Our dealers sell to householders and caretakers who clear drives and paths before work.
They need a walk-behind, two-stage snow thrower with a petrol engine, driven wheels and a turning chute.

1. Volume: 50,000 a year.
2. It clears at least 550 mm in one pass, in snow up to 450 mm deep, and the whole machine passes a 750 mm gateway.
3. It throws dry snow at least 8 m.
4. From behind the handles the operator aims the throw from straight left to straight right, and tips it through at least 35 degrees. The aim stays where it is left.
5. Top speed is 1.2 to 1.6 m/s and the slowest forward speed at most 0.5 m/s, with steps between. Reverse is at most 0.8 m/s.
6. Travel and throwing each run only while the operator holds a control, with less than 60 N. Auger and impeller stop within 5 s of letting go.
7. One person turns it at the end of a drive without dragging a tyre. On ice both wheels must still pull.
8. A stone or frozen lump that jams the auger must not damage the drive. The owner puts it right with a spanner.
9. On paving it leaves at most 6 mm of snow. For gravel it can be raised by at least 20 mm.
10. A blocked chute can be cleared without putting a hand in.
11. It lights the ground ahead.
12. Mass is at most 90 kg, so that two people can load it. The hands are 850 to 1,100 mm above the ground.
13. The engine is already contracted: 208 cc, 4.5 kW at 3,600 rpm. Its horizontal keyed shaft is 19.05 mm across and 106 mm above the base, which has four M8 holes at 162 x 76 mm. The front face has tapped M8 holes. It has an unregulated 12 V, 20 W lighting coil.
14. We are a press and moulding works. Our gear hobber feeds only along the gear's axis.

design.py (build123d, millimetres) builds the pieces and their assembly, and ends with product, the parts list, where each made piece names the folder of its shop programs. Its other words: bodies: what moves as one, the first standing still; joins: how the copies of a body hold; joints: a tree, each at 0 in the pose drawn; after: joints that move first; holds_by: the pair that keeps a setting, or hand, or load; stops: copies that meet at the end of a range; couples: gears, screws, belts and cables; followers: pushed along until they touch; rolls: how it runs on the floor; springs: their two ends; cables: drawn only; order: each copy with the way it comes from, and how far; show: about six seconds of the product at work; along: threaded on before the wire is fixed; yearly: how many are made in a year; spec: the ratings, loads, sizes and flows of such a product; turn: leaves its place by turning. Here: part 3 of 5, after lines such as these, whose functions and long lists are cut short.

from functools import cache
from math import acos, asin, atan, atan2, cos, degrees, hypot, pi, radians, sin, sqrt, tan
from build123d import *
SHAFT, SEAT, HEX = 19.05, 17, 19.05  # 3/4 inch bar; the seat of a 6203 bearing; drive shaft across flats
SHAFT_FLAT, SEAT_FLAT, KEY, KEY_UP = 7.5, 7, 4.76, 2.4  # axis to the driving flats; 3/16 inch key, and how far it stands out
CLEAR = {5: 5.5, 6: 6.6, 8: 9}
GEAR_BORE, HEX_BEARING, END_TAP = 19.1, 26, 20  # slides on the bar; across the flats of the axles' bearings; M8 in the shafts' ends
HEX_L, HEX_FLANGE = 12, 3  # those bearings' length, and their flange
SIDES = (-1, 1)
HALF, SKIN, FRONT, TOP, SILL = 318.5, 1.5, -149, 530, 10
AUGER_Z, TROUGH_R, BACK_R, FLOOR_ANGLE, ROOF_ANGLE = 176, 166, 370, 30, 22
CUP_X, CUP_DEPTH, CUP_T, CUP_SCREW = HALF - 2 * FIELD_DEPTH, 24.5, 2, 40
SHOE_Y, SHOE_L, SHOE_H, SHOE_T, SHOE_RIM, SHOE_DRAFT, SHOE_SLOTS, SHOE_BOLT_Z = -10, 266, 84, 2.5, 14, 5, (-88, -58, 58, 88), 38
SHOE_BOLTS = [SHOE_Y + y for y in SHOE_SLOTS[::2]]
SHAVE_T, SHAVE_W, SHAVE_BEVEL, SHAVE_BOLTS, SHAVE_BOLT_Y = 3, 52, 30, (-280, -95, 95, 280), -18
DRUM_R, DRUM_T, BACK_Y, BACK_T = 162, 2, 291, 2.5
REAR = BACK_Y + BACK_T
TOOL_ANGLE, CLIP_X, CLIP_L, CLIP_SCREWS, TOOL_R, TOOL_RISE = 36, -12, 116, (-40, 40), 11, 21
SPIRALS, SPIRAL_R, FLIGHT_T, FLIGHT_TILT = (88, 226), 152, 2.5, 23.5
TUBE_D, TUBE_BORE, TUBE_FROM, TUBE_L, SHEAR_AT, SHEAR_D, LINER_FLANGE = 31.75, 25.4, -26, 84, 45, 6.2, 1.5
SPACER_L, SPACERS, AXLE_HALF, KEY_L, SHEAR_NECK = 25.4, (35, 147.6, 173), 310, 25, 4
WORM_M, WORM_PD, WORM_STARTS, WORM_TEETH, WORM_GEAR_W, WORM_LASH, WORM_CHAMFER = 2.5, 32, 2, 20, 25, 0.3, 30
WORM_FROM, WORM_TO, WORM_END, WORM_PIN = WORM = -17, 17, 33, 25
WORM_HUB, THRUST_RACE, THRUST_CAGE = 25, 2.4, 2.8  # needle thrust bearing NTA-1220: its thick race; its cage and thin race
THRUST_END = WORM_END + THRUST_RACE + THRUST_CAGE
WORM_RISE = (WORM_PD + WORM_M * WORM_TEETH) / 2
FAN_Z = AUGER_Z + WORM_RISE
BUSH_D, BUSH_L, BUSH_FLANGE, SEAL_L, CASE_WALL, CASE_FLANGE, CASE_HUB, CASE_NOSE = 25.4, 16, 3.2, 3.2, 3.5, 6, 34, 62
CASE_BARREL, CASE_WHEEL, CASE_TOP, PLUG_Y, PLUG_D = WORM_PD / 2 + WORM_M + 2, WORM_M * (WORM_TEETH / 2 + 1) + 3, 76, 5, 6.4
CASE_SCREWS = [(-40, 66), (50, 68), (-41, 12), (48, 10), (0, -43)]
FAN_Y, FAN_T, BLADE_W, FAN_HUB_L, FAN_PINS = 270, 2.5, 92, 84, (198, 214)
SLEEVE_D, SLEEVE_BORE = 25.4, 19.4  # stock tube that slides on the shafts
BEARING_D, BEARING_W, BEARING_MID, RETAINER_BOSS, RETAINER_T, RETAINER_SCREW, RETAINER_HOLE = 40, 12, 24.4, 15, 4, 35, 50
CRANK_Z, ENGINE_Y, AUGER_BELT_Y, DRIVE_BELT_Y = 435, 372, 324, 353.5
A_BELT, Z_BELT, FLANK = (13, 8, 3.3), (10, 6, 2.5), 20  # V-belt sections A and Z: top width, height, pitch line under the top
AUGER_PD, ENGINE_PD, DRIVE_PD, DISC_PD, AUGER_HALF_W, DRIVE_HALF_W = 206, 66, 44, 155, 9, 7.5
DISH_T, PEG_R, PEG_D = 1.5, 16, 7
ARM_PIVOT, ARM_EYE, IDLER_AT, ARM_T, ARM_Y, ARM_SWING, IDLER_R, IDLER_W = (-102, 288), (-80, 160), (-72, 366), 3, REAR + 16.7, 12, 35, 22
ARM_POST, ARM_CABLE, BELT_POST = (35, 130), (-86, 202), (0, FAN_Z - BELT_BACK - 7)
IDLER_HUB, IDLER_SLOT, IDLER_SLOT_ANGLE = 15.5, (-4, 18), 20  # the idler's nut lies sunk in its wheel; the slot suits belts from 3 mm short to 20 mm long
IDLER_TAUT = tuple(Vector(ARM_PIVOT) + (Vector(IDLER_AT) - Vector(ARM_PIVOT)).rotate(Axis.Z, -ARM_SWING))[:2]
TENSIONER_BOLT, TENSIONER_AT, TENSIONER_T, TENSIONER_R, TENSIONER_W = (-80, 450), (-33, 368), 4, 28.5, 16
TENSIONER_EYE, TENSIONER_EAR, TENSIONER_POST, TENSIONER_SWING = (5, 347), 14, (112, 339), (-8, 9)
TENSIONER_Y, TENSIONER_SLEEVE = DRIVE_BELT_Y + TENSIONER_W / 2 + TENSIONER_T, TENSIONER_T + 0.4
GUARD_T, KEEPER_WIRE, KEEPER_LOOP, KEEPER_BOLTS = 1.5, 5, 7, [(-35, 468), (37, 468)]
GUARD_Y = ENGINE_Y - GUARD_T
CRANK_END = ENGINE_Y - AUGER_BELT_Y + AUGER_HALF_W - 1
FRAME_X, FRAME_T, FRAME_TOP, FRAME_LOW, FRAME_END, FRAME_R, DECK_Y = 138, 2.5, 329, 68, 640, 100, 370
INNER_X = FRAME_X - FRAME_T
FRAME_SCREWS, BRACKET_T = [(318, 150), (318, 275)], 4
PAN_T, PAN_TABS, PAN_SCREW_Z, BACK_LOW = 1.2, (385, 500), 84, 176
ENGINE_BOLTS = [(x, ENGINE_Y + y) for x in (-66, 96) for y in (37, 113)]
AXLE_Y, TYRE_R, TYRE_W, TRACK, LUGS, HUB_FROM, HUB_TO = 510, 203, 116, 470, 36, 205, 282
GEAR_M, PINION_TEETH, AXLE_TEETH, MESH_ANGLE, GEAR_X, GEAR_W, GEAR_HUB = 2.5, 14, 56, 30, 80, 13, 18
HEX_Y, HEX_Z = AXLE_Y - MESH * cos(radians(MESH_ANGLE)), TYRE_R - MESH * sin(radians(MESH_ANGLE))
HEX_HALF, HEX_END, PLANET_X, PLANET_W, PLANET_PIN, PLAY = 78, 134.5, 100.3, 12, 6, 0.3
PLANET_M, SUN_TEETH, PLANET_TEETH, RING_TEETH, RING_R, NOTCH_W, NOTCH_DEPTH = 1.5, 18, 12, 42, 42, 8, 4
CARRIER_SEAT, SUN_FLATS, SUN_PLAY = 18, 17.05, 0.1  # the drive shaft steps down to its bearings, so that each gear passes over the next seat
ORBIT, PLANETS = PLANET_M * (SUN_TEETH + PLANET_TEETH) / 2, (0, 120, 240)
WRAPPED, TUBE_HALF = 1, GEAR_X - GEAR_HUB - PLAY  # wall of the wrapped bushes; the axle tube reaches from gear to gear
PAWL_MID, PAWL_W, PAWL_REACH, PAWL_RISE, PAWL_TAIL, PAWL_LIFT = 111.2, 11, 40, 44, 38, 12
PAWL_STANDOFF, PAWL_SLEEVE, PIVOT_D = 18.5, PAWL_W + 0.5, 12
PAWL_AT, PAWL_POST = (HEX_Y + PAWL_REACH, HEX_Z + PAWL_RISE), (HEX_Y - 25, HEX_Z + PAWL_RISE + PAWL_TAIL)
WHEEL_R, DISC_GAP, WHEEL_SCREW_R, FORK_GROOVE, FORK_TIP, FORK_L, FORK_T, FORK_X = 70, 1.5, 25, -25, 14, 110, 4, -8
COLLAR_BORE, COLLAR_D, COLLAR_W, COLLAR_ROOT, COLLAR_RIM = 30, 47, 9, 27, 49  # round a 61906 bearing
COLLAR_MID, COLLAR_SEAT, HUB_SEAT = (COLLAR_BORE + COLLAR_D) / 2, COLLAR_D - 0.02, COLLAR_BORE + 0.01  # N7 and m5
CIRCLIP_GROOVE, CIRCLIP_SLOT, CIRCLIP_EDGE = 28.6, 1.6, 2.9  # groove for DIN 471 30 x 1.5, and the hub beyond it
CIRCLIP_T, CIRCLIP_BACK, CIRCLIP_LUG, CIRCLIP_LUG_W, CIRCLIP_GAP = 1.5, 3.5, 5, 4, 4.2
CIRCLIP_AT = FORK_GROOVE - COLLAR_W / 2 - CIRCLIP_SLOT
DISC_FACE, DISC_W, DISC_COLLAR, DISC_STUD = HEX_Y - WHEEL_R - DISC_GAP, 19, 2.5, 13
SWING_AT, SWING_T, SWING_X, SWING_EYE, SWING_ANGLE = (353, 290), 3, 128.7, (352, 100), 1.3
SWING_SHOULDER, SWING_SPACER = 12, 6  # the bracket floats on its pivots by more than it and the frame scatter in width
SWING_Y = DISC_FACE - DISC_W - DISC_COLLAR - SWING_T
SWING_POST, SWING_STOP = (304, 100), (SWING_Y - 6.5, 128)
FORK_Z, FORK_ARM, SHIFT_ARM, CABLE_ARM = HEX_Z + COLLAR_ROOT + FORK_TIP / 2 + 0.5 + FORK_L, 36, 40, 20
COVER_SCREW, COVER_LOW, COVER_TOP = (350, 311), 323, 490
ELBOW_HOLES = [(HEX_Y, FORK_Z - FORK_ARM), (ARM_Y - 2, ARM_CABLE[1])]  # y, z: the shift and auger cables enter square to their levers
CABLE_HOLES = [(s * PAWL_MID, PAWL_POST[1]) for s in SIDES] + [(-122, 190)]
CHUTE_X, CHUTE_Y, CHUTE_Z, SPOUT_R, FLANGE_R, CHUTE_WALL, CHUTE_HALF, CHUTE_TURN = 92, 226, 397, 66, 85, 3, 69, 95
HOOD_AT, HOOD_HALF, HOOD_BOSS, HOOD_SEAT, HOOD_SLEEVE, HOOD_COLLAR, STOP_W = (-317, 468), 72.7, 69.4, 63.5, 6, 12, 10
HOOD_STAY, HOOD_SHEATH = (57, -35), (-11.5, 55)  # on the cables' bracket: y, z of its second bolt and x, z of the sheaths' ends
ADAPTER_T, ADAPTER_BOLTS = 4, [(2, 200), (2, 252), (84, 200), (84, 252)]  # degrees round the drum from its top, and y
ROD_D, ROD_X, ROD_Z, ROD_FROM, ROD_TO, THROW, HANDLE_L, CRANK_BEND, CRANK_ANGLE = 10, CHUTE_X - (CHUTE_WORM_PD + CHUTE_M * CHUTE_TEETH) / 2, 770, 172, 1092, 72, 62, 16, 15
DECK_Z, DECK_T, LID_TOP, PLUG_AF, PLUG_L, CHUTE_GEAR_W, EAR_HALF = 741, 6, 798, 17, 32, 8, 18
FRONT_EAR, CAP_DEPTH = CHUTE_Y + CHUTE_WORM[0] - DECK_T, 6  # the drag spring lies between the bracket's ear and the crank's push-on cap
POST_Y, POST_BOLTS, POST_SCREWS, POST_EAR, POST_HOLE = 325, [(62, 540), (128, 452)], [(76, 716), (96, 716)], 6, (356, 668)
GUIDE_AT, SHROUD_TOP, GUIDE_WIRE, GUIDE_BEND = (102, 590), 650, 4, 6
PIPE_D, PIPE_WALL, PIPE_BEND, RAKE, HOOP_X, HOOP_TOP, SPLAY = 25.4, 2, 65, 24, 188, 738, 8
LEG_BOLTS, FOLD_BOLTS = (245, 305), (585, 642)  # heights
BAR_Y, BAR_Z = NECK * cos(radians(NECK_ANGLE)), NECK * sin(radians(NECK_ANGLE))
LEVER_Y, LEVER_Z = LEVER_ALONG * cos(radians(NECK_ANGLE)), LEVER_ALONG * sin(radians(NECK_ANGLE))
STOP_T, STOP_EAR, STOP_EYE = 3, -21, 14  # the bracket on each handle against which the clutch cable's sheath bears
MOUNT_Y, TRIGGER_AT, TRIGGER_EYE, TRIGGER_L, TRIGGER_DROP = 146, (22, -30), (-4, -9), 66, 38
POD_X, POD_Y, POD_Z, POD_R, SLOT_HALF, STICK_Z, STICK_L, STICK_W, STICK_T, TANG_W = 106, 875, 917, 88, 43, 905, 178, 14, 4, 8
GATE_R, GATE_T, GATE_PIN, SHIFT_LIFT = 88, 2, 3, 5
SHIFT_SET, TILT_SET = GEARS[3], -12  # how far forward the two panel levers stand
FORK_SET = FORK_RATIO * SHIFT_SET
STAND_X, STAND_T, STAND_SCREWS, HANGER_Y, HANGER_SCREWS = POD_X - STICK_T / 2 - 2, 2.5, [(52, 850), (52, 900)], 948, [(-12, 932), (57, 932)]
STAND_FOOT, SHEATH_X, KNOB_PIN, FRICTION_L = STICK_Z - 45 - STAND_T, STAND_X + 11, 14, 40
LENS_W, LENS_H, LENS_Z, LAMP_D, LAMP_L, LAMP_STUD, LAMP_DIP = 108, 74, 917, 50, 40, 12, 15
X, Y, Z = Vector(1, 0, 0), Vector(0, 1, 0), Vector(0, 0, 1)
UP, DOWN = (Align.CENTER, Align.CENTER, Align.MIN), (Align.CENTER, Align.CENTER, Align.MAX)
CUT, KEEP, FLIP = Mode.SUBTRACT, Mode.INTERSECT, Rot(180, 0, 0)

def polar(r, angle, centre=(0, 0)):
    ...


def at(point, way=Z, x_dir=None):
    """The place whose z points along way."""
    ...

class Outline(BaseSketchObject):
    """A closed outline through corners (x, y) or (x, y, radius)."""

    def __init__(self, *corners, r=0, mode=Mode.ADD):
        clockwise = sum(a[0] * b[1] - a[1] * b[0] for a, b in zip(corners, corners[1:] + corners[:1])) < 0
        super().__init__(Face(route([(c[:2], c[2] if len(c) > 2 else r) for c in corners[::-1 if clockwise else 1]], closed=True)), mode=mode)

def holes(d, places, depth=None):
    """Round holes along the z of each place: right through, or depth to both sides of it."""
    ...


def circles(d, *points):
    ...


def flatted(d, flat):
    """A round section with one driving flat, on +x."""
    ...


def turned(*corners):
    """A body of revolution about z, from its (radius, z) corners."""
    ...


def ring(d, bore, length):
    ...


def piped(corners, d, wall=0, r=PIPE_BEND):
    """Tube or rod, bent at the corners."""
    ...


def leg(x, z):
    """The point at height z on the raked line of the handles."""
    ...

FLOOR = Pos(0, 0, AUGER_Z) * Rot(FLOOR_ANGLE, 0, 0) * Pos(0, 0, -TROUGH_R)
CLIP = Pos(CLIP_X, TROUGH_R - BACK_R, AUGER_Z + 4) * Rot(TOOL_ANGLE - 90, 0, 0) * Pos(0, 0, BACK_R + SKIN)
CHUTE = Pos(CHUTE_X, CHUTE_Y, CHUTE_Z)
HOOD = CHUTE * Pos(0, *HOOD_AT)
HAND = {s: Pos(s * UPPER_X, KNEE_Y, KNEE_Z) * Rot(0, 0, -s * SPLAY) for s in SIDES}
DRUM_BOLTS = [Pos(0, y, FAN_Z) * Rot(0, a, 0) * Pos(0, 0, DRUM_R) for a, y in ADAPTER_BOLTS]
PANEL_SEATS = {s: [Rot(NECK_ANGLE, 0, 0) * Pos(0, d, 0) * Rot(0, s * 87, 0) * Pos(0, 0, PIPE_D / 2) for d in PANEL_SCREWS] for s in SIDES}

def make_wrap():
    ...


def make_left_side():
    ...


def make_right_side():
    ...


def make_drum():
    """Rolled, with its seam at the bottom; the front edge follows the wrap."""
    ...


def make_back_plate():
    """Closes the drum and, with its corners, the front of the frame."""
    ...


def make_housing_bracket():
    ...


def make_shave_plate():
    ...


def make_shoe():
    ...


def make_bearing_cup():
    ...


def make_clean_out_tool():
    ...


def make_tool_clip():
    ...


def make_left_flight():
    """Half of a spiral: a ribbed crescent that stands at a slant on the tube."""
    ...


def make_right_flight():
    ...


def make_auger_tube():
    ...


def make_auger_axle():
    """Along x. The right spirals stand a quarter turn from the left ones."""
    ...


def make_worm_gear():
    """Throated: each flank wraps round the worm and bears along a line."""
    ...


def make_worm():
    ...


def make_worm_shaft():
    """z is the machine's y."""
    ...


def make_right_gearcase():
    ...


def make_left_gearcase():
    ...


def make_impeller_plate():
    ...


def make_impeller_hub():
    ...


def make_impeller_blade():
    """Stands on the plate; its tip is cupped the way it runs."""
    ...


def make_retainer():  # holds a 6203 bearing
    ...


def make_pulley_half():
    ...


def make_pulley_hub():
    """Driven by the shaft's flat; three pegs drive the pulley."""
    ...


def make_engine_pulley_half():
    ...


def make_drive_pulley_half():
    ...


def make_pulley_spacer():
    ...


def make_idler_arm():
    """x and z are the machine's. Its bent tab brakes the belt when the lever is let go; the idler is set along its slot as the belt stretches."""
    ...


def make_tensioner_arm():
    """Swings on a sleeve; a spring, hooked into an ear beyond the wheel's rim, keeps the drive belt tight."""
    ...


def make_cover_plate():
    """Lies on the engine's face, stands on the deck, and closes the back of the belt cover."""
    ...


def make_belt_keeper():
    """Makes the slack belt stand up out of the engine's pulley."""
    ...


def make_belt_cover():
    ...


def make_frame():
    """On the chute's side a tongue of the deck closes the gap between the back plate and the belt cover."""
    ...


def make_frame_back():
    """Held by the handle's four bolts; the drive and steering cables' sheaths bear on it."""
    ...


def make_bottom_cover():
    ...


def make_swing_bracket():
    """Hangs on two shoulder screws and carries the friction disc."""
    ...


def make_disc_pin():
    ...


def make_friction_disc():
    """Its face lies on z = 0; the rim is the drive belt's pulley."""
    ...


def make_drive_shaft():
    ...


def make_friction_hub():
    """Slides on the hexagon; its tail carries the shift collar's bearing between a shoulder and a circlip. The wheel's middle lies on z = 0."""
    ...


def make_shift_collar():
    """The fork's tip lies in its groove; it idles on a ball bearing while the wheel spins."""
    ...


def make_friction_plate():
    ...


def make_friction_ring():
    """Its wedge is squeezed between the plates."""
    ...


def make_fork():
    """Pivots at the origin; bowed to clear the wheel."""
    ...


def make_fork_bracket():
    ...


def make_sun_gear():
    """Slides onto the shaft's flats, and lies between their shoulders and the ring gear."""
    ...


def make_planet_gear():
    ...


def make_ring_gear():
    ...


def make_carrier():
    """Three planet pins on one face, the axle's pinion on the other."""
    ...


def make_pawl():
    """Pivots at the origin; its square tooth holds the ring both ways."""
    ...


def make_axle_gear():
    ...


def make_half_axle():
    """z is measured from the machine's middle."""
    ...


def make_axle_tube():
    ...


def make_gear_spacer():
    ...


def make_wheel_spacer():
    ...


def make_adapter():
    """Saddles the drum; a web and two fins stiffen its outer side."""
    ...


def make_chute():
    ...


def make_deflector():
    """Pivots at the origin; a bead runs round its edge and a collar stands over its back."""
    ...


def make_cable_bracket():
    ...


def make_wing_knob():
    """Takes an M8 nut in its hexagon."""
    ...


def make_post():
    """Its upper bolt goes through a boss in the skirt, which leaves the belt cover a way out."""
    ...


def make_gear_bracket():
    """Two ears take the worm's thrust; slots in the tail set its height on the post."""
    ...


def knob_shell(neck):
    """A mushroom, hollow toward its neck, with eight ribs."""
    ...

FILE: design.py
def panel_lever(eyes, pins):
    """Pivots at the origin; eyes are its cables' arms, and pins stand along the blade."""
    half, root, tip = STICK_W / 2, TANG_W / 2 + 0.35, TANG_W / 2 - 0.01
    ahead, behind = eyes[0] - 8, max(eyes[-1] + 8, 16)
    with BuildPart() as part:
        with BuildSketch():
            Outline((ahead, -16, 10), (behind, -16, 10), (behind, 12, 8), (half, 28, 12), (half, STICK_L - 22), (root, STICK_L - 22), (tip, STICK_L + 12.5, 1),
                    (-tip, STICK_L + 12.5, 1), (-root, STICK_L - 22), (-half, STICK_L - 22), (-half, 28, 12), (ahead, 12, 8))
            circles(10.2, (0, 0))
            circles(4, *[(x, 0) for x in eyes])
            circles(3, *[(0, y) for y in pins])
        extrude(amount=STICK_T / 2, both=True)
    return part.part


def make_shift_lever():
    """Is pushed aside against a spring, which lifts its pin out of the gate."""
    return panel_lever([-SHIFT_ARM], [GATE_R, STICK_L - KNOB_PIN])


def make_control_lever():
    """Tips the deflector; a friction washer holds it."""
    return panel_lever([-CABLE_ARM, CABLE_ARM], [STICK_L - KNOB_PIN])


def make_lever_knob():
    """Driven onto the lever's tang, and pinned."""
    with BuildPart() as part:
        add(knob_shell(6.6))
        with BuildSketch(Plane.XY.offset(13)):
            Rectangle(TANG_W - 0.1, STICK_T - 0.1)
        extrude(amount=-35, taper=-0.6, mode=CUT)
        holes(3, [at((0, 0, -KNOB_PIN), Y)], 8)
    return part.part


# ---------------------------------------------------------------- Bought parts

HEADS = {5: (8, 11, 4), 6: (10, 14, 5.5), 8: (13, 18, 7.5), 10: (15, 22, 9)}  # across flats, flange, height
WELD_NUTS, SHOULDERS = {6: (6, 11, 5), 8: (8, 14, 6.5)}, {8: (13, 5.5, 11), 10: (16, 7, 13)}  # thread, flats, height; head, its height, thread's length
THIN_NUT, BUTTON = (10, 16, 5), (10, 25, 17.5, 5.5, 6)  # ISO 4035: thread, flats, height; ISO 7380: thread, length, head, its height, key
ADJUSTER = (12, 22)  # its length each way from the sheet
ELBOW_THREAD, ELBOW_PATH = 9, [(0, 0, 0), (0, 0, 24), (30, 0, 24)]
BITE = ROD_D - 0.09
PITCH = {5: 0.8, 6: 1, 8: 1.25, 10: 1.5}


def flange_head(d):
    flats, flange, height = HEADS[d]
    with BuildPart() as part:
        with BuildSketch():
            RegularPolygon(flats / 2, 6, major_radius=False)
        extrude(amount=height)
        Cylinder(flange / 2, d / 5, align=UP)
    return part.part


@cache
def make_screw(d, length):
    return flange_head(d) + turned((0, 0), (d / 2, 0), (d / 2, 0.6 - length), (d / 2 - 0.6, -length), (0, -length))


@cache
def make_nut(d):
    return flange_head(d) - Cylinder(d / 2, 30)


@cache
def make_hex_nut(d, flats, height):
    return extrude(RegularPolygon(flats / 2, 6, major_radius=False, rotation=30) - Circle(d / 2), height)


def make_button_screw():
    d, length, head, height, key = BUTTON
    body = turned((0, -length), (d / 2, -length), (d / 2, 0), (head / 2, 0), (head / 2, 0.6), (0.4 * head, 0.7 * height, 6), (0.6 * key, height), (0, height))
    return body - Pos(0, 0, height) * extrude(RegularPolygon(key / 2, 6, major_radius=False), -3.2)

def make_circlip():
    """Sprung into its groove, with its gap at -y."""
    inner, across = CIRCLIP_GROOVE / 2, (CIRCLIP_GAP + CIRCLIP_LUG_W) / 2
    with BuildPart() as part:
        with BuildSketch():
            with Locations((0, 0.2 * CIRCLIP_BACK)):
                Circle(inner + 0.8 * CIRCLIP_BACK)
            Rectangle(CIRCLIP_GAP + 2 * CIRCLIP_LUG_W, 2 * inner, align=(Align.CENTER, Align.MAX))
            Circle(inner + CIRCLIP_LUG, mode=KEEP)
            Rectangle(CIRCLIP_GAP, 2 * inner, align=(Align.CENTER, Align.MAX), mode=CUT)
            circles(CIRCLIP_GROOVE, (0, 0))
            circles(2, *[(s * across, -sqrt((inner + CIRCLIP_LUG - 2) ** 2 - across ** 2)) for s in SIDES])  # for the pliers
        extrude(amount=CIRCLIP_T)
    return part.part


def make_shear_bolt():
    """Grooved where it leaves the axle."""
    return make_screw(6, 40) - [Pos(0, 0, (s * SHAFT - TUBE_D) / 2 - 0.75) * ring(7, SHEAR_NECK, 1.5) for s in SIDES]


@cache
def make_adjuster():
    """A hollow screw with its lock nut; the sheath sits in its cup."""
    return turned((2.1, -ADJUSTER[0]), (3, -ADJUSTER[0]), (3, 12), (4, 12), (4, ADJUSTER[1]), (2.1, ADJUSTER[1])) + make_hex_nut(5, 10, 3.2)


@cache
def make_elbow():
    """A lined steel pipe that leads the wire round a quarter turn; the sheath sits in its far end."""
    return piped(ELBOW_PATH, 7, 1.4, 18) + make_hex_nut(5, 10, 3.2) + FLIP * ring(6, 4.2, ELBOW_THREAD)


@cache
def make_carriage_bolt(length):
    return turned((0, 4), (6, 3.4, 8), (10, 0.8), (10, 0), (4, 0), (4, -length), (0, -length)) + Box(8, 8, 2.2, align=DOWN)


def make_ferrule():
    """The sheath pushes it into its hole."""
    return turned((1.8, -4), (CLEAR[6] / 2 + 0.05, -4), (CLEAR[6] / 2 + 0.05, 0), (4.5, 0), (4.5, 8), (1.8, 8))


@cache
def make_shoulder_screw(d, length):
    head, height, tip = SHOULDERS[d]
    top, m = length + height, d - 2
    return turned((0, -tip), (m / 2, -tip), (m / 2, 0), (d / 2, 0), (d / 2, length), (head / 2, length), (head / 2, top), (0, top)) - Pos(0, 0, top) * extrude(RegularPolygon(d / 4, 6, major_radius=False), -3.5)


def make_spring_pin(d, length):
    return Pos(0, 0, -length / 2) * ring(d, 0.6 * d, length)


def make_flanged_bush(d, length, flange_d, flange):
    return turned((9.56, 0), (flange_d / 2, 0), (flange_d / 2, flange), (d / 2, flange), (d / 2, length), (9.56, length))


def make_wrapped_bush(bore, length):
    return ring(bore + 2 * WRAPPED + 0.08, bore + 0.1, length)


def make_hex_bearing():
    return extrude(RegularPolygon(HEX_BEARING / 2, 6, major_radius=False), -HEX_L) + Cylinder(18, HEX_FLANGE, align=UP) - Cylinder(9.58, 40)


def make_key():
    return extrude(SlotOverall(KEY_L, KEY), KEY)


def make_case_plug():
    """Its inner lip lies in the worm's room."""
    r, wall = PLUG_D / 2 + 0.2, CASE_TOP - WORM_RISE - CASE_BARREL
    return turned((0, 2), (5.5, 2, 1), (5.5, 0), (r, 0), (r, -wall - 0.3), (r + 1, -wall - 0.6), (r, -wall - 1.4), (0, -wall - 1.4))


def make_push_cap():
    return turned((BITE / 2, 0), (9, 0), (9, 1), (6.5, 1.5), (6.5, 7, 3), (0, 7), (0, CAP_DEPTH), (BITE / 2, CAP_DEPTH))


def make_idler_wheel(r, w, hub):
    """Dished on one side where its hub is shorter than its width."""
    return turned((11, 1), (r + 3, 1), (r + 3, 2.2), (r, 2.6), (r, w - 2.6), (r + 3, w - 2.2), (r + 3, w - 1), (r - 2, w - 1), (r - 4, hub - 1), (11, hub - 1))


def make_belt(belt, wheels):
    """Drawn round wheels (x, z, pitch radius), clockwise; a negative radius presses on the belt's back."""
    runs = []
    for (x0, z0, r0), (x1, z1, r1) in zip(wheels, wheels[1:] + wheels[:1]):
        a = degrees(atan2(z1 - z0, x1 - x0) + acos((r0 - r1) / hypot(x1 - x0, z1 - z0)))
        runs.append((Vector(polar(r0, a, (x0, z0))), Vector(polar(r1, a, (x1, z1)))))
    edges = [e for (a, b), (c, _) in zip(runs, runs[1:] + runs[:1]) for e in (Edge.make_line(a, b), Edge.make_tangent_arc(b, b - a, c))]
    (w, h, top), (a, b) = belt, runs[0]
    low = w / 2 - h * tan(radians(FLANK))
    section = Plane(a, x_dir=Z.cross(b - a), z_dir=b - a) * Outline((top, -w / 2), (top, w / 2), (top - h, low), (top - h, -low))
    return sweep(section, Wire(edges))


@cache
def make_tyre():
    w, body = TYRE_W / 2, TYRE_R - 11
    with BuildPart() as lugs:
        for k in range(2):
            with BuildSketch(Plane.YZ.offset(body - 16).rotated((0, 0, k * 360 / LUGS))):
                s = (1, -1)[k]
                Outline((-8, s * -30), (5, s * -30), (12, s * -6), (4, s * 20), (6, s * 36), (-7, s * 36), (-9, s * 18), (-1, s * -6))
                with Locations((-1, s * (w - 7)), (-1, s * (13 - w))):
                    Rectangle(17, 20)
            extrude(amount=40)
        add(turned((0, -w), (TYRE_R - 4, -w), (TYRE_R, -22), (TYRE_R, 22), (TYRE_R - 4, w), (0, w)), mode=KEEP)
    with BuildPart() as part:
        add(turned((104, -42), (117, -42), (135, 1 - w, 30), (172, 1 - w), (body, 8 - w, 16), (body, w - 8, 16), (172, w - 1), (135, w - 1, 30), (117, 42), (104, 42)))
        with PolarLocations(0, LUGS // 2):
            add(lugs.part)
    return part.part


@cache
def make_rim():
    """With its valve, and a hub with a flat in its bore."""
    half = [(13.5, 5), (30, 5, 4), (36, 1.5), (58, 1.5, 8), (66, 12, 8), (84, 12, 6), (92, 24), (101, 26, 4), (101, 45, 3), (118, 46), (118, 42), (104, 42)]
    with BuildPart() as part:
        add(turned(*half, *[(r, -z, *c) for r, z, *c in half[::-1]]))
        add(Pos(0, 0, HUB_FROM - TRACK / 2) * ring(27, 8, HUB_TO - HUB_FROM))
        extrude(flatted(19.15, SHAFT_FLAT + 0.05), 60, both=True, mode=CUT)
        add(Pos(*polar(78, -115), 10) * turned((0, 0), (8, 0), (7, 14), (4, 17), (4, 24), (5, 24), (5, 32), (0, 32)))
    return part.part


ENGINE_TAPS = [(x, ENGINE_Y, z) for x, z in POST_BOLTS + KEEPER_BOLTS] + [(TENSIONER_BOLT[0], TENSIONER_Y, TENSIONER_BOLT[1])]


def block(x0, x1, y0, y1, z0, z1, r):
    box = Solid.make_box(x1 - x0, y1 - y0, z1 - z0, Plane((x0, y0, z0)))
    return box.fillet(r, box.edges())


def make_engine():
    with BuildPart() as part:
        add(block(-85, 112, ENGINE_Y + 15, ENGINE_Y + 135, FRAME_TOP, FRAME_TOP + 30, 3))
        add(block(-105, 145, ENGINE_Y, ENGINE_Y + 175, FRAME_TOP + 20, 556, 8))
        add(at((0, ENGINE_Y + 170, CRANK_Z + 10), Y) * turned((0, 0), (110, 0), (110, 50, 14), (85, 56), (80, 86, 12), (0, 86)))  # fan cowl and recoil start
        add(block(130, 205, ENGINE_Y + 45, ENGINE_Y + 140, 430, 520, 14))  # valve cover
        add(at((190, ENGINE_Y + 140, 500), (1, 0.3, -0.2)) * turned((0, -20), (11, -20), (9, 26, 4), (0, 26)))  # spark plug cap
        add(at(ENGINE_TAPS[-1], Y) * Cylinder(12, 10, align=UP, mode=Mode.PRIVATE))
        holes(25, [at((0, ENGINE_Y, CRANK_Z), Y)], 60)
        holes(8, [(x, y, FRAME_TOP) for x, y in ENGINE_BOLTS] + [at(p, Y) for p in ENGINE_TAPS], 20)
    return part.part


def make_engine_shroud():
    with BuildPart() as part:
        add(block(28, 225, ENGINE_Y + 1, 632, 380, SHROUD_TOP - 28, 10))
        add(block(30, 223, ENGINE_Y + 3, 630, 580, SHROUD_TOP, 14))
        split(bisect_by=Plane.XY.offset(412))
        add(block(0, 222, ENGINE_Y - 20, 629, 380, 556, 1) - block(146, 240, ENGINE_Y - 30, ENGINE_Y + 4, 370, 570, 1), mode=CUT)
        add(block(100, 200, 600, 660, 380, 450, 1), mode=CUT)
        with BuildSketch(Plane.YZ.offset(215)):
            Outline((402, 400), (402, 522, 15), (468, 522, 20), (485, 552, 15), (548, 552, 6), (548, 400))
        extrude(amount=20, mode=CUT)
        for y, z in [(610, 565), (558, 488), (610, 446), (558, 425)]:
            add(at((225, y, z), X) * flange_head(6))
        holes(8, [(*GUIDE_AT, SHROUD_TOP)], 20)
    return part.part


def make_engine_tank():
    with BuildPart() as part:
        add(block(-195, 20, ENGINE_Y + 1, 625, 556, 644, 14))
        with BuildSketch(Plane.XY.offset(588)):
            Outline((-203, ENGINE_Y - 1.5), (-20, ENGINE_Y - 1.5), (-20, 633), (-203, 633), r=18)
        extrude(amount=4)
        with Locations((-87, 538, 644)):
            Cylinder(40, 8, align=UP)
        with BuildSketch(Plane((-87, 538, 652))):
            Circle(38)
            with PolarLocations(55, 8):
                Circle(20, mode=CUT)
        extrude(amount=20)
    return part.part


def make_crankshaft():
    """z runs forward from the engine's face."""
    shoulder, end = ENGINE_Y - DRIVE_BELT_Y - DRIVE_HALF_W, CRANK_END
    with BuildPart() as part:
        add(turned((0, -59.9), (12.45, -59.9), (12.45, shoulder), (SHAFT / 2, shoulder), (SHAFT / 2, end), (4, end), (4, end - 24), (0, end - 24)))
        with Locations((SHAFT / 2, 0, shoulder)):
            Box(4.8, KEY, end, align=UP, mode=CUT)
    return part.part


def make_lamp():
    """Sealed, with a stud behind and a gland for its leads below."""
    with BuildPart() as part:
        add(turned((0, 0), (LAMP_D / 2, 0), (LAMP_D / 2, -22, 20), (14, -LAMP_L), (3, -LAMP_L), (3, -LAMP_L - LAMP_STUD), (0, -LAMP_L - LAMP_STUD)))
        with Locations(at((0, 0, -28), -Y)):
            Cylinder(5, LAMP_D / 2 + 2, align=UP)
    return part.part


# ---------------------------------------------------------------- Springs: wire, outside, active coils, free length, and the two ends as fitted

def span(a, b, short_a, short_b):
    way = (Vector(b) - Vector(a)).normalized()
    return Vector(a) + way * short_a, Vector(b) - way * short_b


SPRINGS = {
    "Idler spring": (1.2, 9.5, 55, 84, *span((ARM_EYE[0], ARM_Y + ARM_T / 2, ARM_EYE[1]), (ARM_POST[0], REAR + 10, ARM_POST[1]), 11.8, 4.3)),
    "Swing spring": (1.1, 9.5, 15, 30, Vector(SWING_X - SWING_T / 2, SWING_Y + 6.7, SWING_EYE[1]), Vector(SWING_X - SWING_T / 2, SWING_POST[0] + 4.3, SWING_POST[1])),
    "Pawl spring": (0.9, 9, 28, 42, Vector(0, PAWL_AT[0] - 7.6, PAWL_POST[1]), Vector(0, PAWL_POST[0] + 4.3, PAWL_POST[1])),
    "Tensioner spring": (1.2, 10, 35, 44, *span((TENSIONER_EYE[0], TENSIONER_Y, TENSIONER_EYE[1]), (TENSIONER_POST[0], TENSIONER_Y, TENSIONER_POST[1]), TENSIONER_EAR / 2 + 0.3, 4.3)),
    "Fork spring": (1.6, 12.5, 48, 80, Vector(FORK_X + 16.8, HEX_Y, FORK_Z - FORK_ARM), Vector(INNER_X - 0.2, HEX_Y, FORK_Z - FORK_ARM)),
    "Gate spring": (2, 16, 6, 44, Vector(-POD_X - STICK_T / 2, POD_Y, STICK_Z), Vector(2 - STAND_X - FRICTION_L, POD_Y, STICK_Z)),
    "Friction spring": (4, 20, 3.5, 37.5, Vector(POD_X + STICK_T / 2, POD_Y, STICK_Z), Vector(STAND_X + FRICTION_L - 2, POD_Y, STICK_Z)),
    "Drag spring": (2, 15, 5, 32, Vector(ROD_X, ROD_FROM + CAP_DEPTH, ROD_Z), Vector(ROD_X, FRONT_EAR, ROD_Z)),
}


def make_spring(name):
    wire, outside, _, _, a, b = SPRINGS[name]
    return ring(outside, outside - 2 * wire, (b - a).length)


def sprung(name):
    a, b = SPRINGS[name][4:]
    return at(a, b - a)


# ---------------------------------------------------------------- Places in the machine

def side(s, x, y, z, turn=0):
    """At x from the middle on side s, with z outward and x turned up from the machine's y."""
    return at((s * x, y, z), X * s, (0, *polar(1, turn)))


def front(x, y, z):
    return at((x, y, z), -Y, X)


def fan(y, way=Y):
    return at((0, y, FAN_Z), way, -Z)


QUARTER = {-1: 0, 1: 90}
auger = lambda s, x: side(s, x, 0, AUGER_Z, QUARTER[s])
drive = lambda s, x: side(s, x, HEX_Y, HEX_Z, MESH_ANGLE)
axle = lambda s, x: side(s, x, AXLE_Y, TYRE_R, MESH_ANGLE + 180 / AXLE_TEETH)
flight = lambda s, x, a: Pos(s * x, 0, AUGER_Z) * Rot(QUARTER[s] + a, 0, 0) * Rot(0, -s * FLIGHT_TILT, 0) * at((0, 0, 0), X * -s, Z * -s) * Pos(0, 0, -FLIGHT_T / 2)
shear = lambda s, x: auger(s, x + SHEAR_AT) * Rot(0, 90, 0)
stick = lambda s: at((s * POD_X, POD_Y, STICK_Z), X, Y) * Rot(0, 0, SHIFT_SET if s < 0 else TILT_SET)
lever = lambda s: HAND[s] * Pos(0, LEVER_Y, LEVER_Z)
mount = lambda s: HAND[s] * Pos(0, MOUNT_Y, BAR_Z)
trigger = lambda s: mount(s) * at((0, *TRIGGER_AT), X, Y)
RETAINERS = [at((0, REAR, FAN_Z), Y, Z)] + [side(s, FRAME_X, HEX_Y, HEX_Z, 90) for s in SIDES]
BEARINGS = [p * Pos(0, 0, -RETAINER_BOSS) for p in RETAINERS] + [front(0, DISC_FACE - DISC_W + BEARING_W, HEX_Z)]
KNOBS = [side(s, HOOP_X - PIPE_D / 2, *tuple(leg(0, FOLD_BOLTS[1]))[1:]) * FLIP for s in SIDES] + [HOOD * side(1, HOOD_BOSS + HOOD_SLEEVE, 0, 0, 90)]
HOOD_BOLTS = [(-1, 0, 0), (1, 0, 0), (-1, *HOOD_STAY)]
STOPS = {s: HAND[s] * PANEL_SEATS[s][0] * Pos(0, 0, -PIPE_D) * Rot(0, 180, 0) for s in SIDES}
SHEATHS = [  # the cables' adjusters: the place, with z toward the sheath, and the sheet's thickness
    *[(at((s * SHEATH_X, POD_Y + y, STAND_FOOT - STAND_T), -Z), STAND_T) for s, y in ((-1, -SHIFT_ARM), (1, -CABLE_ARM), (1, CABLE_ARM))], *[(STOPS[s] * at((0, STOP_EAR, STOP_EYE), -Y), STOP_T) for s in SIDES],
    *[(at((x, FRAME_END, z), Y), FRAME_T) for x, z in CABLE_HOLES[:2]]]
ELBOWS = [side(-1, FRAME_X, y, z, turn) for (y, z), turn in zip(ELBOW_HOLES, (45, 60))]
FERRULES = [*[HOOD * Pos(HOOD_SHEATH[0] - HOOD_BOSS - HOOD_SLEEVE, k * CABLE_ARM, HOOD_SHEATH[1]) for k in SIDES], at((CABLE_HOLES[2][0], FRAME_END, CABLE_HOLES[2][1]), Y)]
FRICTION = drive(1, FORK_X + FORK_L * sin(radians(FORK_SET)) - FORK_GROOVE)
COLLAR = FRICTION * Pos(0, 0, FORK_GROOVE)
FORK = front(FORK_X, HEX_Y, FORK_Z)
CRANK = Pos(ROD_X, 0, ROD_Z) * Rot(0, -CRANK_ANGLE, 0)
CHUTE_WORM_AT = at((ROD_X, CHUTE_Y, ROD_Z), Y, X)
GUIDE = Pos(*GUIDE_AT, SHROUD_TOP + GUIDE_WIRE / 2) * Rot(0, 0, 25)
IDLER = at((IDLER_AT[0], ARM_Y + ARM_T, IDLER_AT[1]), Y)
TENSIONER = front(TENSIONER_AT[0], TENSIONER_Y - TENSIONER_T, TENSIONER_AT[1])

if __name__ == "__main__":
    assembly = Compound(children=[
        Pos() * make_wrap(),  # Wrap-1
        at((-HALF - SKIN, 0, 0), X, Y) * make_left_side(),  # Left side-1
        at((HALF + SKIN, 0, 0), -X, -Y) * make_right_side(),  # Right side-1
        Pos() * make_drum(),  # Drum-1

        front(0, REAR, FAN_Z) * make_back_plate(),  # Back plate-1
        *[Pos(s * INNER_X, REAR, (FRAME_SCREWS[0][1] + FRAME_SCREWS[1][1]) / 2) * Rot(0, 90 - 90 * s, 0) * make_housing_bracket() for s in SIDES],  # Housing bracket
        *[side(s, INNER_X - BRACKET_T, y, z) * FLIP * make_hex_nut(*WELD_NUTS[8]) for s in SIDES for y, z in FRAME_SCREWS],  # Frame nut
        FLOOR * Pos(0, 0, -SKIN - SHAVE_T) * make_shave_plate(),  # Shave plate-1
        *[FLOOR * Pos(x, SHAVE_BOLT_Y, 0) * make_carriage_bolt(16) for x in SHAVE_BOLTS],  # Shave bolt
        *[FLOOR * Pos(x, SHAVE_BOLT_Y, -SKIN - SHAVE_T) * FLIP * make_nut(8) for x in SHAVE_BOLTS],  # Shave nut
        *[side(s, HALF + SKIN, SHOE_Y, SHOE_H / 2) * make_shoe() for s in SIDES],  # Shoe
        *[side(s, HALF, y, SHOE_BOLT_Z) * FLIP * make_carriage_bolt(16) for s in SIDES for y in SHOE_BOLTS],  # Shoe bolt
        *[side(s, HALF + SKIN + SHOE_T, y, SHOE_BOLT_Z) * make_nut(8) for s in SIDES for y in SHOE_BOLTS],  # Shoe nut
        CLIP * make_tool_clip(),  # Tool clip-1
        *[CLIP * Pos(x, 0, 3) * make_screw(5, 10) for x in CLIP_SCREWS],  # Clip screw
        *[CLIP * Pos(x, 0, -SKIN - 0.04) * FLIP * make_nut(5) for x in CLIP_SCREWS],  # Clip nut
        CLIP * Pos(0, 0, TOOL_RISE) * make_clean_out_tool(),  # Clean-out tool-1

        Pos(0, 0, AUGER_Z) * make_auger_axle(),  # Auger axle-1
        at((0, SHAFT / 2 + KEY_UP - KEY, AUGER_Z), Y, X) * make_key(),  # Key-1
        side(1, 0, 0, AUGER_Z) * make_worm_gear(),  # Worm gear-1
        fan(0) * make_worm_shaft(),  # Worm shaft-1
        fan(0) * make_worm(),  # Worm-1
        *[at((0, y, FAN_Z), X) * make_spring_pin(6, 24) for y in (WORM_PIN, *FAN_PINS)],  # Shaft pin
        at((0, 0, AUGER_Z), -X, -Y) * make_left_gearcase(),  # Left gearcase-1
        side(1, 0, 0, AUGER_Z) * make_right_gearcase(),  # Right gearcase-1
        *[p * make_flanged_bush(BUSH_D, BUSH_L, 31.75, BUSH_FLANGE) for p in [auger(s, WORM_GEAR_W / 2 + 0.2) for s in SIDES] + [fan(WORM_FROM - 0.2, -Y), fan(THRUST_END)]],  # Case bush
        fan(WORM_END) * ring(31.5, GEAR_BORE, THRUST_RACE),  # Thrust race-1
        fan(WORM_END + THRUST_RACE) * ring(31.5, GEAR_BORE + 0.1, THRUST_CAGE),  # Thrust cage-1
        *[p * ring(BUSH_D + 0.3, SHAFT - 0.4, SEAL_L) for p in [auger(s, CASE_HUB - SEAL_L) for s in SIDES] + [fan(CASE_NOSE - SEAL_L)]],  # Seal
        Pos(0, PLUG_Y, AUGER_Z + CASE_TOP) * make_case_plug(),  # Case plug-1
        *[side(1, CASE_FLANGE, y, AUGER_Z + z) * make_screw(6, 12) for y, z in CASE_SCREWS],  # Case screw
        *[auger(s, x + TUBE_FROM) * make_auger_tube() for s in SIDES for x in SPIRALS],  # Auger tube
        *[flight(-1, x, a) * make_left_flight() for x in SPIRALS for a in (0, 180)],  # Left flight
        *[flight(1, x, a) * make_right_flight() for x in SPIRALS for a in (0, 180)],  # Right flight
        *[p * make_flanged_bush(TUBE_BORE, 10, TUBE_D, LINER_FLANGE) for s in SIDES for x in SPIRALS for p in (auger(s, x + TUBE_FROM - LINER_FLANGE), auger(s, x + TUBE_FROM + TUBE_L + LINER_FLANGE) * FLIP)],  # Liner
        *[auger(s, x) * ring(TUBE_D, SLEEVE_BORE, SPACER_L) for s in SIDES for x in SPACERS],  # Auger spacer
        *[shear(s, x) * Pos(0, 0, TUBE_D / 2) * make_shear_bolt() for s in SIDES for x in SPIRALS],  # Shear bolt
        *[shear(s, x) * FLIP * Pos(0, 0, TUBE_D / 2) * make_nut(6) for s in SIDES for x in SPIRALS],  # Shear nut
        *[side(s, CUP_X, 0, AUGER_Z) * FLIP * make_bearing_cup() for s in SIDES],  # Bearing cup
        *[side(s, CUP_X - CUP_DEPTH, 0, AUGER_Z) * FLIP * make_hex_bearing() for s in SIDES],  # Auger bearing
        *[side(s, CUP_X + SKIN, k * CUP_SCREW, AUGER_Z) * make_screw(8, 16) for s in SIDES for k in SIDES],  # Cup screw
        *[side(s, CUP_X - CUP_T, k * CUP_SCREW, AUGER_Z) * FLIP * make_hex_nut(*WELD_NUTS[8]) for s in SIDES for k in SIDES],  # Cup nut
        fan(FAN_Y + 6 - FAN_HUB_L) * make_impeller_hub(),  # Impeller hub-1
        fan(FAN_Y) * make_impeller_plate(),  # Impeller plate-1
        *[front(0, FAN_Y, FAN_Z) * Rot(0, 0, a) * make_impeller_blade() for a in (30, 150, 270)],  # Impeller blade
        *[p * make_retainer() for p in RETAINERS],  # Retainer
        *[p * Pos(k * RETAINER_SCREW, 0, RETAINER_T) * make_screw(6, 16) for p in RETAINERS for k in SIDES],  # Retainer screw
        *[RETAINERS[0] * Pos(k * RETAINER_SCREW, 0, -BACK_T) * FLIP * make_nut(6) for k in SIDES],  # Retainer nut
        *[p * Pos(k * RETAINER_SCREW, 0, -FRAME_T) * FLIP * make_hex_nut(*WELD_NUTS[6]) for p in RETAINERS[1:] for k in SIDES],  # Side nut
        *[p * ring(BEARING_D, BEARING_MID, BEARING_W) for p in BEARINGS],  # Outer ring
        *[p * ring(BEARING_MID, SEAT, BEARING_W) for p in BEARINGS],  # Inner ring

        fan(AUGER_BELT_Y - DISH_T) * make_pulley_hub(),  # Pulley hub-1
        *[fan(AUGER_BELT_Y, Y * s) * make_pulley_half() for s in SIDES],  # Pulley half
        *[p * ring(38, 8.4, 2.5) for p in (fan(AUGER_BELT_Y + DISH_T), front(0, AUGER_BELT_Y - AUGER_HALF_W, CRANK_Z))],  # Pulley washer
        *[p * make_screw(8, 16) for p in (fan(AUGER_BELT_Y + DISH_T + 2.5), front(0, AUGER_BELT_Y - AUGER_HALF_W - 2.5, CRANK_Z))],  # Pulley screw
        Pos(0, ARM_Y, 0) * make_idler_arm(),  # Idler arm-1
        at((ARM_PIVOT[0], REAR, ARM_PIVOT[1]), Y) * make_shoulder_screw(10, 20),  # Arm pivot-1
        at((ARM_PIVOT[0], REAR, ARM_PIVOT[1]), Y) * ring(16, 10.2, 16.5),  # Arm spacer-1
        front(ARM_PIVOT[0], BACK_Y, ARM_PIVOT[1]) * make_nut(8),  # Arm nut-1
        IDLER * ring(22, 10.1, IDLER_HUB),  # Idler core-1
        IDLER * make_idler_wheel(IDLER_R, IDLER_W, IDLER_HUB),  # Idler wheel-1
        IDLER * Pos(0, 0, -ARM_T) * FLIP * make_screw(10, 25),  # Idler bolt-1
        IDLER * Pos(0, 0, IDLER_HUB) * make_hex_nut(*THIN_NUT),  # Idler nut-1
        at((ARM_POST[0], REAR, ARM_POST[1]), Y) * make_shoulder_screw(8, 16),  # Arm post-1
        front(ARM_POST[0], BACK_Y, ARM_POST[1]) * make_nut(6),  # Arm post nut-1
        at((BELT_POST[0], REAR, BELT_POST[1]), Y) * make_shoulder_screw(8, 40),  # Belt post-1
        front(BELT_POST[0], BACK_Y, BELT_POST[1]) * make_hex_nut(*WELD_NUTS[6]),  # Belt post nut-1
        sprung("Idler spring") * make_spring("Idler spring"),  # Idler spring-1
        front(0, AUGER_BELT_Y, 0) * make_belt(A_BELT, [(0, FAN_Z, AUGER_PD / 2), (*IDLER_TAUT, -IDLER_R - A_BELT[2]), (0, CRANK_Z, ENGINE_PD / 2)]),  # Auger belt-1

        Pos() * make_frame(),  # Frame-1
        *[side(s, FRAME_X, y, z) * make_screw(8, 16) for s in SIDES for y, z in FRAME_SCREWS],  # Frame screw
        Pos() * make_frame_back(),  # Frame back-1
        Pos() * make_bottom_cover(),  # Bottom cover-1
        *[side(s, INNER_X - 0.05 - PAN_T, y, PAN_SCREW_Z, 90) * FLIP * make_hex_nut(*WELD_NUTS[6]) for s in SIDES for y in PAN_TABS],  # Bottom nut
        *[side(s, FRAME_X, y, PAN_SCREW_Z) * make_screw(6, 12) for s in SIDES for y in PAN_TABS],  # Bottom screw
        Pos() * make_engine(),  # Engine-1
        Pos() * make_engine_shroud(),  # Engine shroud-1
        Pos() * make_engine_tank(),  # Engine tank-1
        front(0, ENGINE_Y, CRANK_Z) * make_crankshaft(),  # Crankshaft-1
        *[Pos(x, y, FRAME_TOP - FRAME_T) * FLIP * make_screw(8, 20) for x, y in ENGINE_BOLTS],  # Engine bolt
        *[at((0, DRIVE_BELT_Y, CRANK_Z), Y * s, X) * make_drive_pulley_half() for s in SIDES],  # Drive pulley half
        front(0, DRIVE_BELT_Y - DRIVE_HALF_W, CRANK_Z) * make_pulley_spacer(),  # Pulley spacer-1
        *[at((0, AUGER_BELT_Y, CRANK_Z), Y * s, X) * make_engine_pulley_half() for s in SIDES],  # Engine pulley half
        front(0, TENSIONER_Y, 0) * make_tensioner_arm(),  # Tensioner arm-1
        front(TENSIONER_BOLT[0], TENSIONER_Y, TENSIONER_BOLT[1]) * ring(PIVOT_D, 8.2, TENSIONER_SLEEVE),  # Tensioner sleeve-1
        front(TENSIONER_BOLT[0], TENSIONER_Y - TENSIONER_SLEEVE, TENSIONER_BOLT[1]) * make_screw(8, 20),  # Tensioner bolt-1
        front(TENSIONER_POST[0], GUARD_Y, TENSIONER_POST[1]) * make_shoulder_screw(8, 10),  # Tensioner post-1
        front(TENSIONER_POST[0], ENGINE_Y, TENSIONER_POST[1]) * FLIP * make_nut(6),  # Tensioner post nut-1
        sprung("Tensioner spring") * make_spring("Tensioner spring"),  # Tensioner spring-1
        TENSIONER * ring(22, 10.1, TENSIONER_W),  # Tensioner core-1
        TENSIONER * make_idler_wheel(TENSIONER_R, TENSIONER_W, TENSIONER_W),  # Tensioner wheel-1
        TENSIONER * Pos(0, 0, TENSIONER_W) * make_button_screw(),  # Tensioner screw-1
        TENSIONER * Pos(0, 0, -TENSIONER_T) * FLIP * make_hex_nut(*THIN_NUT),  # Tensioner nut-1
        front(0, DRIVE_BELT_Y, 0) * make_belt(Z_BELT, [(0, HEX_Z, DISC_PD / 2), (*TENSIONER_AT, -TENSIONER_R - Z_BELT[2]), (0, CRANK_Z, DRIVE_PD / 2)]),  # Drive belt-1
        front(0, ENGINE_Y, 0) * make_cover_plate(),  # Cover plate-1
        Pos() * make_belt_keeper(),  # Belt keeper-1
        *[front(x, GUARD_Y - KEEPER_WIRE, z) * make_screw(8, 20) for x, z in KEEPER_BOLTS],  # Keeper bolt
        Pos() * make_belt_cover(),  # Belt cover-1
        *[side(s, FRAME_X + 2.5, *COVER_SCREW) * make_screw(6, 12) for s in SIDES],  # Cover screw
        *[side(s, INNER_X, *COVER_SCREW) * FLIP * make_hex_nut(*WELD_NUTS[6]) for s in SIDES],  # Cover nut
        Pos() * make_swing_bracket(),  # Swing bracket-1
        *[side(s, INNER_X, *SWING_AT) * FLIP * make_shoulder_screw(8, SWING_SHOULDER) for s in SIDES],  # Swing pivot
        *[side(s, INNER_X, *SWING_AT) * FLIP * ring(14, 8.2, SWING_SPACER) for s in SIDES],  # Swing spacer
        *[side(s, FRAME_X, *SWING_AT) * make_nut(6) for s in SIDES],  # Swing nut
        *[side(1, INNER_X, *p) * FLIP * make_shoulder_screw(8, 16) for p in (SWING_POST, SWING_STOP)],  # Swing post
        *[side(1, FRAME_X, *p) * make_nut(6) for p in (SWING_POST, SWING_STOP)],  # Swing post nut
        sprung("Swing spring") * make_spring("Swing spring"),  # Swing spring-1
        at((0, SWING_Y + SWING_T, HEX_Z), Y) * make_disc_pin(),  # Disc pin-1
        front(0, SWING_Y, HEX_Z) * make_nut(10),  # Disc nut-1
        front(0, DISC_FACE, HEX_Z) * make_friction_disc(),  # Friction disc-1
        drive(1, 0) * make_drive_shaft(),  # Drive shaft-1
        FRICTION * make_friction_hub(),  # Friction hub-1
        *[FRICTION * p * make_friction_plate() for p in (FLIP, Pos())],  # Friction plate
        FRICTION * make_friction_ring(),  # Friction ring-1
        *[FRICTION * Pos(*polar(WHEEL_SCREW_R, a), DISH_T) * make_screw(6, 10) for a in (0, 120, 240)],  # Friction screw
        COLLAR * make_shift_collar(),  # Shift collar-1
        COLLAR * Pos(0, 0, -COLLAR_W / 2) * ring(COLLAR_D, COLLAR_MID, COLLAR_W),  # Collar outer ring-1
        COLLAR * Pos(0, 0, -COLLAR_W / 2) * ring(COLLAR_MID, COLLAR_BORE, COLLAR_W),  # Collar inner ring-1
        FRICTION * Pos(0, 0, CIRCLIP_AT) * make_circlip(),  # Collar circlip-1
        FORK * Rot(0, 0, FORK_SET) * make_fork(),  # Fork-1
        sprung("Fork spring") * make_spring("Fork spring"),  # Fork spring-1
        Pos(FORK_X, HEX_Y + 7.9, FORK_Z) * make_fork_bracket(),  # Fork bracket-1
        FORK * Pos(0, 0, -7.9) * make_shoulder_screw(8, 10),  # Fork pivot-1
        FORK * Pos(0, 0, -7.9) * ring(14, 8.2, 5.7),  # Fork spacer-1

        FORK * Pos(0, 0, -7.9 - FRAME_T) * FLIP * make_nut(6),  # Fork nut-1
        *[drive(s, PLANET_X - PLAY) * make_carrier() for s in SIDES],  # Carrier
        *[drive(s, HEX_HALF + 1) * make_wrapped_bush(CARRIER_SEAT, 20) for s in SIDES],  # Carrier bush
        *[drive(s, PLANET_X) * make_sun_gear() for s in SIDES],  # Sun gear
        *[drive(s, PLANET_X) * Pos(*polar(ORBIT, a)) * Rot(0, 0, a + 180 / PLANET_TEETH) * make_planet_gear() for s in SIDES for a in PLANETS],  # Planet gear
        *[drive(s, PLANET_X + 1) * Pos(*polar(ORBIT, a)) * make_wrapped_bush(PLANET_PIN, 10) for s in SIDES for a in PLANETS],  # Planet bush
        *[drive(s, PLANET_X) * make_ring_gear() for s in SIDES],  # Ring gear
        *[drive(s, PLANET_X + PLANET_W + PLAY) * make_wrapped_bush(SEAT, 10) for s in SIDES],  # Ring bush
        *[at((s * PAWL_MID - PAWL_W / 2, *PAWL_AT), X, Y) * make_pawl() for s in SIDES],  # Pawl
        *[side(s, INNER_X - PAWL_STANDOFF - PAWL_SLEEVE, *PAWL_AT) * FLIP * make_screw(8, 45) for s in SIDES],  # Pawl pivot
        *[side(s, INNER_X - PAWL_STANDOFF, *PAWL_AT) * FLIP * ring(PIVOT_D, 8.2, PAWL_SLEEVE) for s in SIDES],  # Pawl sleeve
        *[side(s, INNER_X, *PAWL_AT) * FLIP * ring(25, 8.2, PAWL_STANDOFF) for s in SIDES],  # Pawl spacer
        *[side(s, FRAME_X, *PAWL_AT) * make_nut(8) for s in SIDES],  # Pawl nut
        *[side(s, INNER_X, *PAWL_POST) * FLIP * make_shoulder_screw(8, 30) for s in SIDES],  # Pawl post
        *[side(s, FRAME_X, *PAWL_POST) * make_nut(6) for s in SIDES],  # Pawl post nut
        *[Pos(s * PAWL_MID, 0, 0) * sprung("Pawl spring") * make_spring("Pawl spring") for s in SIDES],  # Pawl spring
        *[axle(s, 0) * make_half_axle() for s in SIDES],  # Half axle
        *[axle(s, GEAR_X) * make_axle_gear() for s in SIDES],  # Axle gear
        *[axle(s, GEAR_X - GEAR_HUB / 2) * Rot(0, 90, 0) * make_spring_pin(6, 32) for s in SIDES],  # Gear pin
        axle(1, LINER_FLANGE - TUBE_HALF) * make_axle_tube(),  # Axle tube-1
        *[axle(s, TUBE_HALF) * FLIP * make_flanged_bush(TUBE_BORE, 50.8, TUBE_D, LINER_FLANGE) for s in SIDES],  # Axle bush
        *[axle(s, GEAR_X + GEAR_W + PLAY / 2) * make_gear_spacer() for s in SIDES],  # Gear spacer
        *[side(s, INNER_X, AXLE_Y, TYRE_R) * FLIP * make_hex_bearing() for s in SIDES],  # Axle bearing
        *[axle(s, INNER_X + HEX_L + PLAY) * make_wheel_spacer() for s in SIDES],  # Wheel spacer
        *[axle(s, TRACK / 2) * make_rim() for s in SIDES],  # Rim
        *[at((s * TRACK / 2, AXLE_Y, TYRE_R), X, -Z) * make_tyre() for s in SIDES],  # Tyre
        *[axle(s, HUB_TO) * ring(27, 8.4, 2.5) for s in SIDES],  # Wheel washer
        *[axle(s, HUB_TO + 2.5) * make_screw(8, 16) for s in SIDES],  # Wheel screw

        CHUTE * make_adapter(),  # Adapter-1
        *[p * Pos(0, 0, -0.3) * FLIP * make_carriage_bolt(16) for p in DRUM_BOLTS],  # Adapter bolt
        *[p * Pos(0, 0, DRUM_T + ADAPTER_T) * make_nut(8) for p in DRUM_BOLTS],  # Adapter nut
        CHUTE * make_chute(),  # Chute-1
        HOOD * make_deflector(),  # Deflector-1
        *[HOOD * side(s, HOOD_SEAT, y, z) * FLIP * make_carriage_bolt(25) for s, y, z in HOOD_BOLTS],  # Deflector bolt
        *[HOOD * side(s, HOOD_BOSS, y, z) * ring(12, 8.2, HOOD_SLEEVE) for s, y, z in HOOD_BOLTS],  # Deflector sleeve
        HOOD * Pos(-HOOD_BOSS - HOOD_SLEEVE, 0, 0) * make_cable_bracket(),  # Cable bracket-1
        *[HOOD * side(s, HOOD_BOSS + HOOD_SLEEVE + 2, y, z) * make_nut(8) for s, y, z in HOOD_BOLTS[::2]],  # Deflector nut
        *[p * make_wing_knob() for p in KNOBS],  # Wing knob
        *[p * Pos(0, 0, 4) * make_hex_nut(8, 13, 8) for p in KNOBS],  # Knob nut
        Pos() * make_post(),  # Post-1
        front(POST_BOLTS[0][0], POST_Y, POST_BOLTS[0][1]) * make_screw(8, 65),  # Long post bolt-1
        front(POST_BOLTS[1][0], ENGINE_Y - POST_EAR, POST_BOLTS[1][1]) * make_screw(8, 20),  # Post bolt-1
        Pos() * make_gear_bracket(),  # Gear bracket-1
        *[front(x, POST_Y - DECK_T, z) * make_screw(6, 16) for x, z in POST_SCREWS],  # Bracket screw
